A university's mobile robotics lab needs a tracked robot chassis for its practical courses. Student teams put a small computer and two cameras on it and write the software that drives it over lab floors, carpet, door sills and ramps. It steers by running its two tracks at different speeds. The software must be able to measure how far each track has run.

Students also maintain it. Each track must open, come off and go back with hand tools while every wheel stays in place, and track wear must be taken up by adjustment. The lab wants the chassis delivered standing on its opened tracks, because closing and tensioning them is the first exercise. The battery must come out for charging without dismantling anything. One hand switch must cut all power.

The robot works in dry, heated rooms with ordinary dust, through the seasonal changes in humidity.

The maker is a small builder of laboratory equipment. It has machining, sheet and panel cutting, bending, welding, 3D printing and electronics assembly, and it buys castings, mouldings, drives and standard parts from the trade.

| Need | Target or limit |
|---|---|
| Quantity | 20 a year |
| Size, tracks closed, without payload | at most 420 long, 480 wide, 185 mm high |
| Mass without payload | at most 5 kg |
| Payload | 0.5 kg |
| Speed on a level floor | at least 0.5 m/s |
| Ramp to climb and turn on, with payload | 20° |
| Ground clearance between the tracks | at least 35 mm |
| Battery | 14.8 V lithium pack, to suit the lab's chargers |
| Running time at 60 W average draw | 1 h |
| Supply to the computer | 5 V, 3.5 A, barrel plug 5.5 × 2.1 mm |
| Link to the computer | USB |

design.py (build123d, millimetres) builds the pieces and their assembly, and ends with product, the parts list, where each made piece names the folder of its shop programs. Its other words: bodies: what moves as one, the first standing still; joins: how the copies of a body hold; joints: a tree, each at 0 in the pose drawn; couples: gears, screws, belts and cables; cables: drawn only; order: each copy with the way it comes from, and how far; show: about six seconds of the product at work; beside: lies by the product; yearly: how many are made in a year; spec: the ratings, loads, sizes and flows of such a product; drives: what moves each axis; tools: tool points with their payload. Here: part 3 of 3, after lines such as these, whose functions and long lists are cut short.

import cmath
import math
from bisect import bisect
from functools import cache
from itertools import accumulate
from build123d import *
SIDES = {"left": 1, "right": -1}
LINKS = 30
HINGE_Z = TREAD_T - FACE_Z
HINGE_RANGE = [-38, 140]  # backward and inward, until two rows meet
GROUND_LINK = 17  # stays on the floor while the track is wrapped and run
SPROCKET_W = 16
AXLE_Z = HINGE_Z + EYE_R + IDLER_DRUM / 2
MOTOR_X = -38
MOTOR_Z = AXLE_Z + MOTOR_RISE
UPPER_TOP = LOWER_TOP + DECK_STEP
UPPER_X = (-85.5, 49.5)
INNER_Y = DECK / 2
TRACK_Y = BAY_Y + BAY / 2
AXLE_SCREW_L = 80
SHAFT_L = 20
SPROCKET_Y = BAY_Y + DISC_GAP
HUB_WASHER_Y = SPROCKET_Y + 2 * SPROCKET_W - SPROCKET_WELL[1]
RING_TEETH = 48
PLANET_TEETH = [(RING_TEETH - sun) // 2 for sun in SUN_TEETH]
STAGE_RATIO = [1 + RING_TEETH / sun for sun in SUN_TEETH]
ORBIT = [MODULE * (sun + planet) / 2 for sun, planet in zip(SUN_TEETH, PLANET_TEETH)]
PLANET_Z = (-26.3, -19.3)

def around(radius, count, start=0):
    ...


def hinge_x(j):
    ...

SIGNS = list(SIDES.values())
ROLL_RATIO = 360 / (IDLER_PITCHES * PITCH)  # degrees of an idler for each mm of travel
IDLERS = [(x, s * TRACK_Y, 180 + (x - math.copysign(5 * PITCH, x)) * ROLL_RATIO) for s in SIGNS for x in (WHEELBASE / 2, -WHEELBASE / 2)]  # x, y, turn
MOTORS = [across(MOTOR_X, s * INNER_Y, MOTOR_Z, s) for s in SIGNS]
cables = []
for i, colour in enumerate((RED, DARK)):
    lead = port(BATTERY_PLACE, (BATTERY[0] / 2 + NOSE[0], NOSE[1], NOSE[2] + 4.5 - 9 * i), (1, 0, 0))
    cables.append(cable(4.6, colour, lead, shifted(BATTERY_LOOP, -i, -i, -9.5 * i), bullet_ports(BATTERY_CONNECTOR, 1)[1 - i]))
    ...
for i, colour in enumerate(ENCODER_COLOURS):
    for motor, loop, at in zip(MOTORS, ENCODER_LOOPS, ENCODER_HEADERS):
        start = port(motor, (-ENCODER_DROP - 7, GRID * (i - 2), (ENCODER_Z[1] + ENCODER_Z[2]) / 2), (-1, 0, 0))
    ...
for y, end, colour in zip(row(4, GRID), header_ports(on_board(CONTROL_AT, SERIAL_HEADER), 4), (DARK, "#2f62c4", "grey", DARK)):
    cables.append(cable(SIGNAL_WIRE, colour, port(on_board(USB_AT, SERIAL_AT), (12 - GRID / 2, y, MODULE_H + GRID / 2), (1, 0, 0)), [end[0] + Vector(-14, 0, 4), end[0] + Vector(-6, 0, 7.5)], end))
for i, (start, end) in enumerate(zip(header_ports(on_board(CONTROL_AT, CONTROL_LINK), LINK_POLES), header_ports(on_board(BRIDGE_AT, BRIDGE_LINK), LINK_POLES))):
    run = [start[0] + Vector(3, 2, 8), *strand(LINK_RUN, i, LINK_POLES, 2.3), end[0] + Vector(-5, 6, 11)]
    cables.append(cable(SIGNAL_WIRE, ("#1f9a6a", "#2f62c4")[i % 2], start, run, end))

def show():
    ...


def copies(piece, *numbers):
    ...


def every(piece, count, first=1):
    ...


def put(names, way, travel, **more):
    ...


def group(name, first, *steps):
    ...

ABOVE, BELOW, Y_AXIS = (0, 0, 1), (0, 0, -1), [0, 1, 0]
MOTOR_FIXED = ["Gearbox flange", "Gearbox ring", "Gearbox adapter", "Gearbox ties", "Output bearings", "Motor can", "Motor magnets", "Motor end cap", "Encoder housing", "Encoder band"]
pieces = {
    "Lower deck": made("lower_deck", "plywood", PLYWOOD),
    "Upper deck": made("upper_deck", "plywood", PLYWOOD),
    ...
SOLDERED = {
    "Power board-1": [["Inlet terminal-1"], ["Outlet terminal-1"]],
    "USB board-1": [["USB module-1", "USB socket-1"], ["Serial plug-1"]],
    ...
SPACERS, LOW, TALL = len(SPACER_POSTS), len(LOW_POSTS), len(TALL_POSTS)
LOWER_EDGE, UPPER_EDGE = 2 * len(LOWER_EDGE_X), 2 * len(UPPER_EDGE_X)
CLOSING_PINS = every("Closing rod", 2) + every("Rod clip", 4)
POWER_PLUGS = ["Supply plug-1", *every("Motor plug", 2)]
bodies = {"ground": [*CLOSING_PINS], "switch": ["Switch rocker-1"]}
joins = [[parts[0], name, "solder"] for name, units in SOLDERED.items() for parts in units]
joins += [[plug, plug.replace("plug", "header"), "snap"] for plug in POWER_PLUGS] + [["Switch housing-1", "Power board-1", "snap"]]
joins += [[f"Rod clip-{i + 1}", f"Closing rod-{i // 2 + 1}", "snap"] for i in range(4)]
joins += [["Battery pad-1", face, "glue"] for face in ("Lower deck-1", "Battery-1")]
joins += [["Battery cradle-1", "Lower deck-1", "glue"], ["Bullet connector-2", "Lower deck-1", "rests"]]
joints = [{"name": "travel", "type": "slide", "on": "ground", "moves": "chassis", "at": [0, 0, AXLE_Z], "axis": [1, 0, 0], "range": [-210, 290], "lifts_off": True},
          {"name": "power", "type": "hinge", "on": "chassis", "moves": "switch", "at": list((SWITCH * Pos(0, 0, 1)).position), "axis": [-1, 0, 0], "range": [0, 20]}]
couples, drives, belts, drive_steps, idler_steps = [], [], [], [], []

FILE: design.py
for k, (side, s) in enumerate(SIDES.items()):
    # Track: a chain of hinges to either side of the link that stays on the floor. The closing rod's hinge, which makes it a loop, is no joint
    names = ["ground" if j == GROUND_LINK else f"{side} link {j}" for j in range(LINKS)]
    rows = [[f"{piece}-{k * LINKS + j + 1}" for piece in ("Track link", "Tread")] for j in range(LINKS)]
    for j in range(LINKS):
        if j:
            rows[j].append(f"Hinge rod-{k * (LINKS - 1) + j}")  # it turns in both rows and is counted with one
            on, moves, axis = (names[j - 1], names[j], -1) if j > GROUND_LINK else (names[j], names[j - 1], 1)
            joints.append({"name": f"{side} hinge {j}", "type": "hinge", "on": on, "moves": moves, "at": [hinge_x(j), s * TRACK_Y, HINGE_Z], "axis": [0, axis, 0], "range": HINGE_RANGE, "limp": True})
        bodies.setdefault(names[j], []).extend(rows[j])
    # The belt is bought with its rods in and headed, so this group arrives whole; it only lists the rows
    belts.append(group(f"{side} track", rows[0], *[put(parts, ABOVE, 20) for parts in rows[1:]]))

    # Drive: rotor, two planetary stages, output shaft, hub and sprocket.
    n, axis_at, out = k + 1, [MOTOR_X, s * INNER_Y, MOTOR_Z], (0, s, 0)
    discs = every("Sprocket disc", 2, 2 * k + 1)
    bodies[f"{side} sprocket"] = [f"{piece}-{n}" for piece in ("Output shaft", "Drive hub", "Set screw", "Hub washer", "Hub screw")] + discs
    bodies[f"{side} carrier"], bodies[f"{side} rotor"] = [f"Sun carrier-{n}"], [f"Rotor-{n}"]
    for name, body_name in (("drive", "sprocket"), ("carrier", "carrier"), ("rotor", "rotor")):
        joints.append({"name": f"{side} {name}", "type": "hinge", "on": "chassis", "moves": f"{side} {body_name}", "at": axis_at, "axis": Y_AXIS})
    couples.append({"follows": f"{side} carrier", "drive": f"{side} drive", "ratio": STAGE_RATIO[1], "between": [f"Sun carrier-{n}", f"Output shaft-{n}"], "unit": True})
    couples.append({"follows": f"{side} rotor", "drive": f"{side} carrier", "ratio": STAGE_RATIO[0], "between": [f"Rotor-{n}", f"Sun carrier-{n}"], "unit": True})
    planets = []
    for stage, (piece, rides_on, joint) in enumerate((("First planet", "carrier", "carrier"), ("Second planet", "sprocket", "drive"))):
        for i, (x, y) in enumerate(around(ORBIT[stage], 3)):
            name, copy = f"{side} {piece.lower()} {i + 1}", f"{piece}-{3 * k + i + 1}"
            planets.append(copy)
            bodies[name] = [copy]
            joints.append({"name": name, "type": "hinge", "on": f"{side} {rides_on}", "moves": name, "at": list((MOTORS[k] * Pos(x, y, PLANET_Z[stage])).position), "axis": Y_AXIS})
            couples.append({"follows": name, "drive": f"{side} {joint}", "ratio": -RING_TEETH / PLANET_TEETH[stage], "between": [copy, bodies[f"{side} {rides_on}"][0]], "unit": True})
    drives.append({"joint": f"{side} drive", "by": [f"Motor can-{n}", f"Rotor-{n}"], "rated": 0.6, "peak": 1.1, "speed": 1300, "brake": False})
    terminals = every("Push-on terminal", 2, 2 * k + 1)
    joins += [[terminal, f"Motor end cap-{n}", "press"] for terminal in terminals]
    drive_steps += [
        {"put": [f"{piece}-{n}" for piece in (*MOTOR_FIXED, "Output shaft", "Sun carrier", "Rotor")] + planets, "path": [[0, -s * (SHAFT_L + 1), 0], [0, 0, 70]]},
        put(f"Clamp ring-{n}", out, 20), put(every("Motor screw", 4, 4 * k + 1), out, 20), put(f"Drive hub-{n}", out, 25), put(f"Set screw-{n}", (s, 0, 0), 15),
        *[{"put": [disc], "path": [[0, s * (HUB_WASHER_Y - SPROCKET_Y - i * SPROCKET_W + 0.5), 0], [0, 0, 60]]} for i, disc in enumerate(discs)],
        put(f"Hub washer-{n}", out, 10), put(f"Hub screw-{n}", out, 20)]

    # Idlers: a spool on two bearings and a fixed axle. An offset driver holds the screw's head under the deck, and the nut is turned from outside
    for i, end_name in enumerate(("front", "rear")):
        m = 2 * k + i
        name, (x, y, _), spool, ends = f"{side} {end_name} idler", IDLERS[m], f"Idler sleeve-{m + 1}", (2 * m + 1, 2 * m + 2)
        bodies[name] = [spool, *copies("Idler disc", *ends), *copies("Bearing outer ring", *ends)]
        joins += [[copy, spool, "press"] for copy in bodies[name][1:]]
        joints.append({"name": name, "type": "hinge", "on": "chassis", "moves": name, "at": [x, y, AXLE_Z], "axis": Y_AXIS})
        couples.append({"follows": name, "drive": "travel", "ratio": ROLL_RATIO, "between": [f"Idler disc-{ends[0]}", f"Track link-{k * LINKS + (19 if i == 0 else 9)}"]})
        steps = [put(f"Idler axle-{m + 1}", (0, 1, 0), 65)]
        for e, way in zip(ends, ((0, 1, 0), (0, -1, 0))):
            steps += [put([f"Bearing inner ring-{e}", f"Bearing outer ring-{e}"], way, 12), put(f"Idler disc-{e}", way, 22), put(f"Axle spacer-{e}", way, 5)]
        idler_steps += [put(f"Axle washer-{m + 1}", (0, -s, 0), 5), put(f"Axle screw-{m + 1}", (0, -s, 0), AXLE_SCREW_L + 5), put(f"Bay washer-{ends[1 - k]}", out, AXLE_SCREW_L),
                        group(name, spool, *steps), put(f"@{name}", out, AXLE_SCREW_L), put(f"Bay washer-{ends[k]}", out, 20)]
    idler_steps += [put(f"Outer plate-{n}", out, 20), *[put(every(piece, 2, 2 * k + 1), out, 10) for piece in ("Nut washer", "Spring washer", "Axle nut")]]

pin_steps = [step for n in (1, 2) for step in (group(f"closing pin {n}", f"Closing rod-{n}", put(every("Rod clip", 2, 2 * n - 1), BELOW, 10)), put(f"@closing pin {n}", ABOVE, 10))]
board_groups = [group(name[:-2], name, *[put(parts, ABOVE, 15) for parts in units]) for name, units in SOLDERED.items()]
board_groups[0]["steps"].append(put(["Switch housing-1", "Switch rocker-1"], ABOVE, 25))
chassis_steps = [
    put(every("Edge washer", LOWER_EDGE), ABOVE, 5), put(every("Edge screw", LOWER_EDGE), ABOVE, 15), put(every("Edge nut", LOWER_EDGE), BELOW, 10),
    put(every("Standoff", LOW) + every("Tall standoff", TALL), ABOVE, 10), put(every("Standoff screw", LOW) + every("Tall standoff screw", TALL), BELOW, 15),
    put(every("Board spacer", SPACERS), ABOVE, 10), *board_groups, *[put(f"@{name[:-2]}", ABOVE, 40) for name in SOLDERED],
    put(every("Board screw", LOW) + every("Power board screw", TALL), ABOVE, 30), put(every("Spacer screw", SPACERS), ABOVE, 30), put(every("Spacer nut", SPACERS), BELOW, 10),
    put(["Converter case-1", "Converter module-1", *every("Converter plug", 2)], ABOVE, 40), put(every("Converter screw", 4), BELOW, 15), put(every("Converter nut", 4), ABOVE, 35),
    put("Battery pad-1", ABOVE, 10), put("Battery cradle-1", ABOVE, 10),
    put(every("Bullet connector", 2), ABOVE, 40), put(["Barrel plug grip-1", "Barrel plug contact-1"], ABOVE, 20), put(every("Upright", 3), ABOVE, 20),
    group("upper deck", "Upper deck-1", put(every("Edge washer", UPPER_EDGE, LOWER_EDGE + 1), ABOVE, 5), put(every("Edge screw", UPPER_EDGE, LOWER_EDGE + 1), ABOVE, 15),
          put(every("Edge nut", UPPER_EDGE, LOWER_EDGE + 1), BELOW, 10)),
    put("@upper deck", ABOVE, 30), put("Inner plate-1", (0, 1, 0), 80), put("Inner plate-2", (0, -1, 0), 80), put(every("Frame nut", 8), ABOVE, 10),
    *[put(every(piece, 4, 4 * k + 1), (0, s, 0), 25) for k, s in enumerate(SIGNS) for piece in ("Frame washer", "Frame screw")],
    *drive_steps, put(POWER_PLUGS, ABOVE, 30), put(every("Push-on terminal", 2), (0, -1, 0), 9), put(every("Push-on terminal", 2, 3), (0, 1, 0), 9), *idler_steps,
    {"put": ["Battery-1"], "path": [[0, 0, 3], [120, 0, 0], [0, 0, 50]]},
    {"put": every("Small cable tie", 2) + every("Large cable tie", 2), "in_place": "tied"}]


def placed(steps):
    return [name for step in steps for name in (placed(step["steps"]) if "group" in step else step["put"]) if name[0] != "@"]


moving = {name for members in bodies.values() for name in members}
bodies["chassis"] = [name for name in ["Lower deck-1", *placed(chassis_steps)] if name not in moving]

product = {
    "name": "Tracked robot chassis",
    "yearly": 20,
    "pieces": pieces,
    "bodies": bodies,
    "joins": joins,
    "joints": joints,
    "couples": couples,
    "drives": drives,
    "tools": [{"on": "Upper deck-1", "at": [UPPER_X[1], 0, UPPER_TOP], "payload_kg": 0.5}],
    "beside": CLOSING_PINS,
    "cables": cables,
    "order": [*belts, {"put": ["@left track"]}, put("@right track", ABOVE, 20), *pin_steps,
              group("chassis", "Lower deck-1", *chassis_steps), put("@chassis", ABOVE, 30)],
    "show": show(),
    "spec": {"grams": 4300, "volts": 14.8, "watts": 60, "run_hours": 1},
}
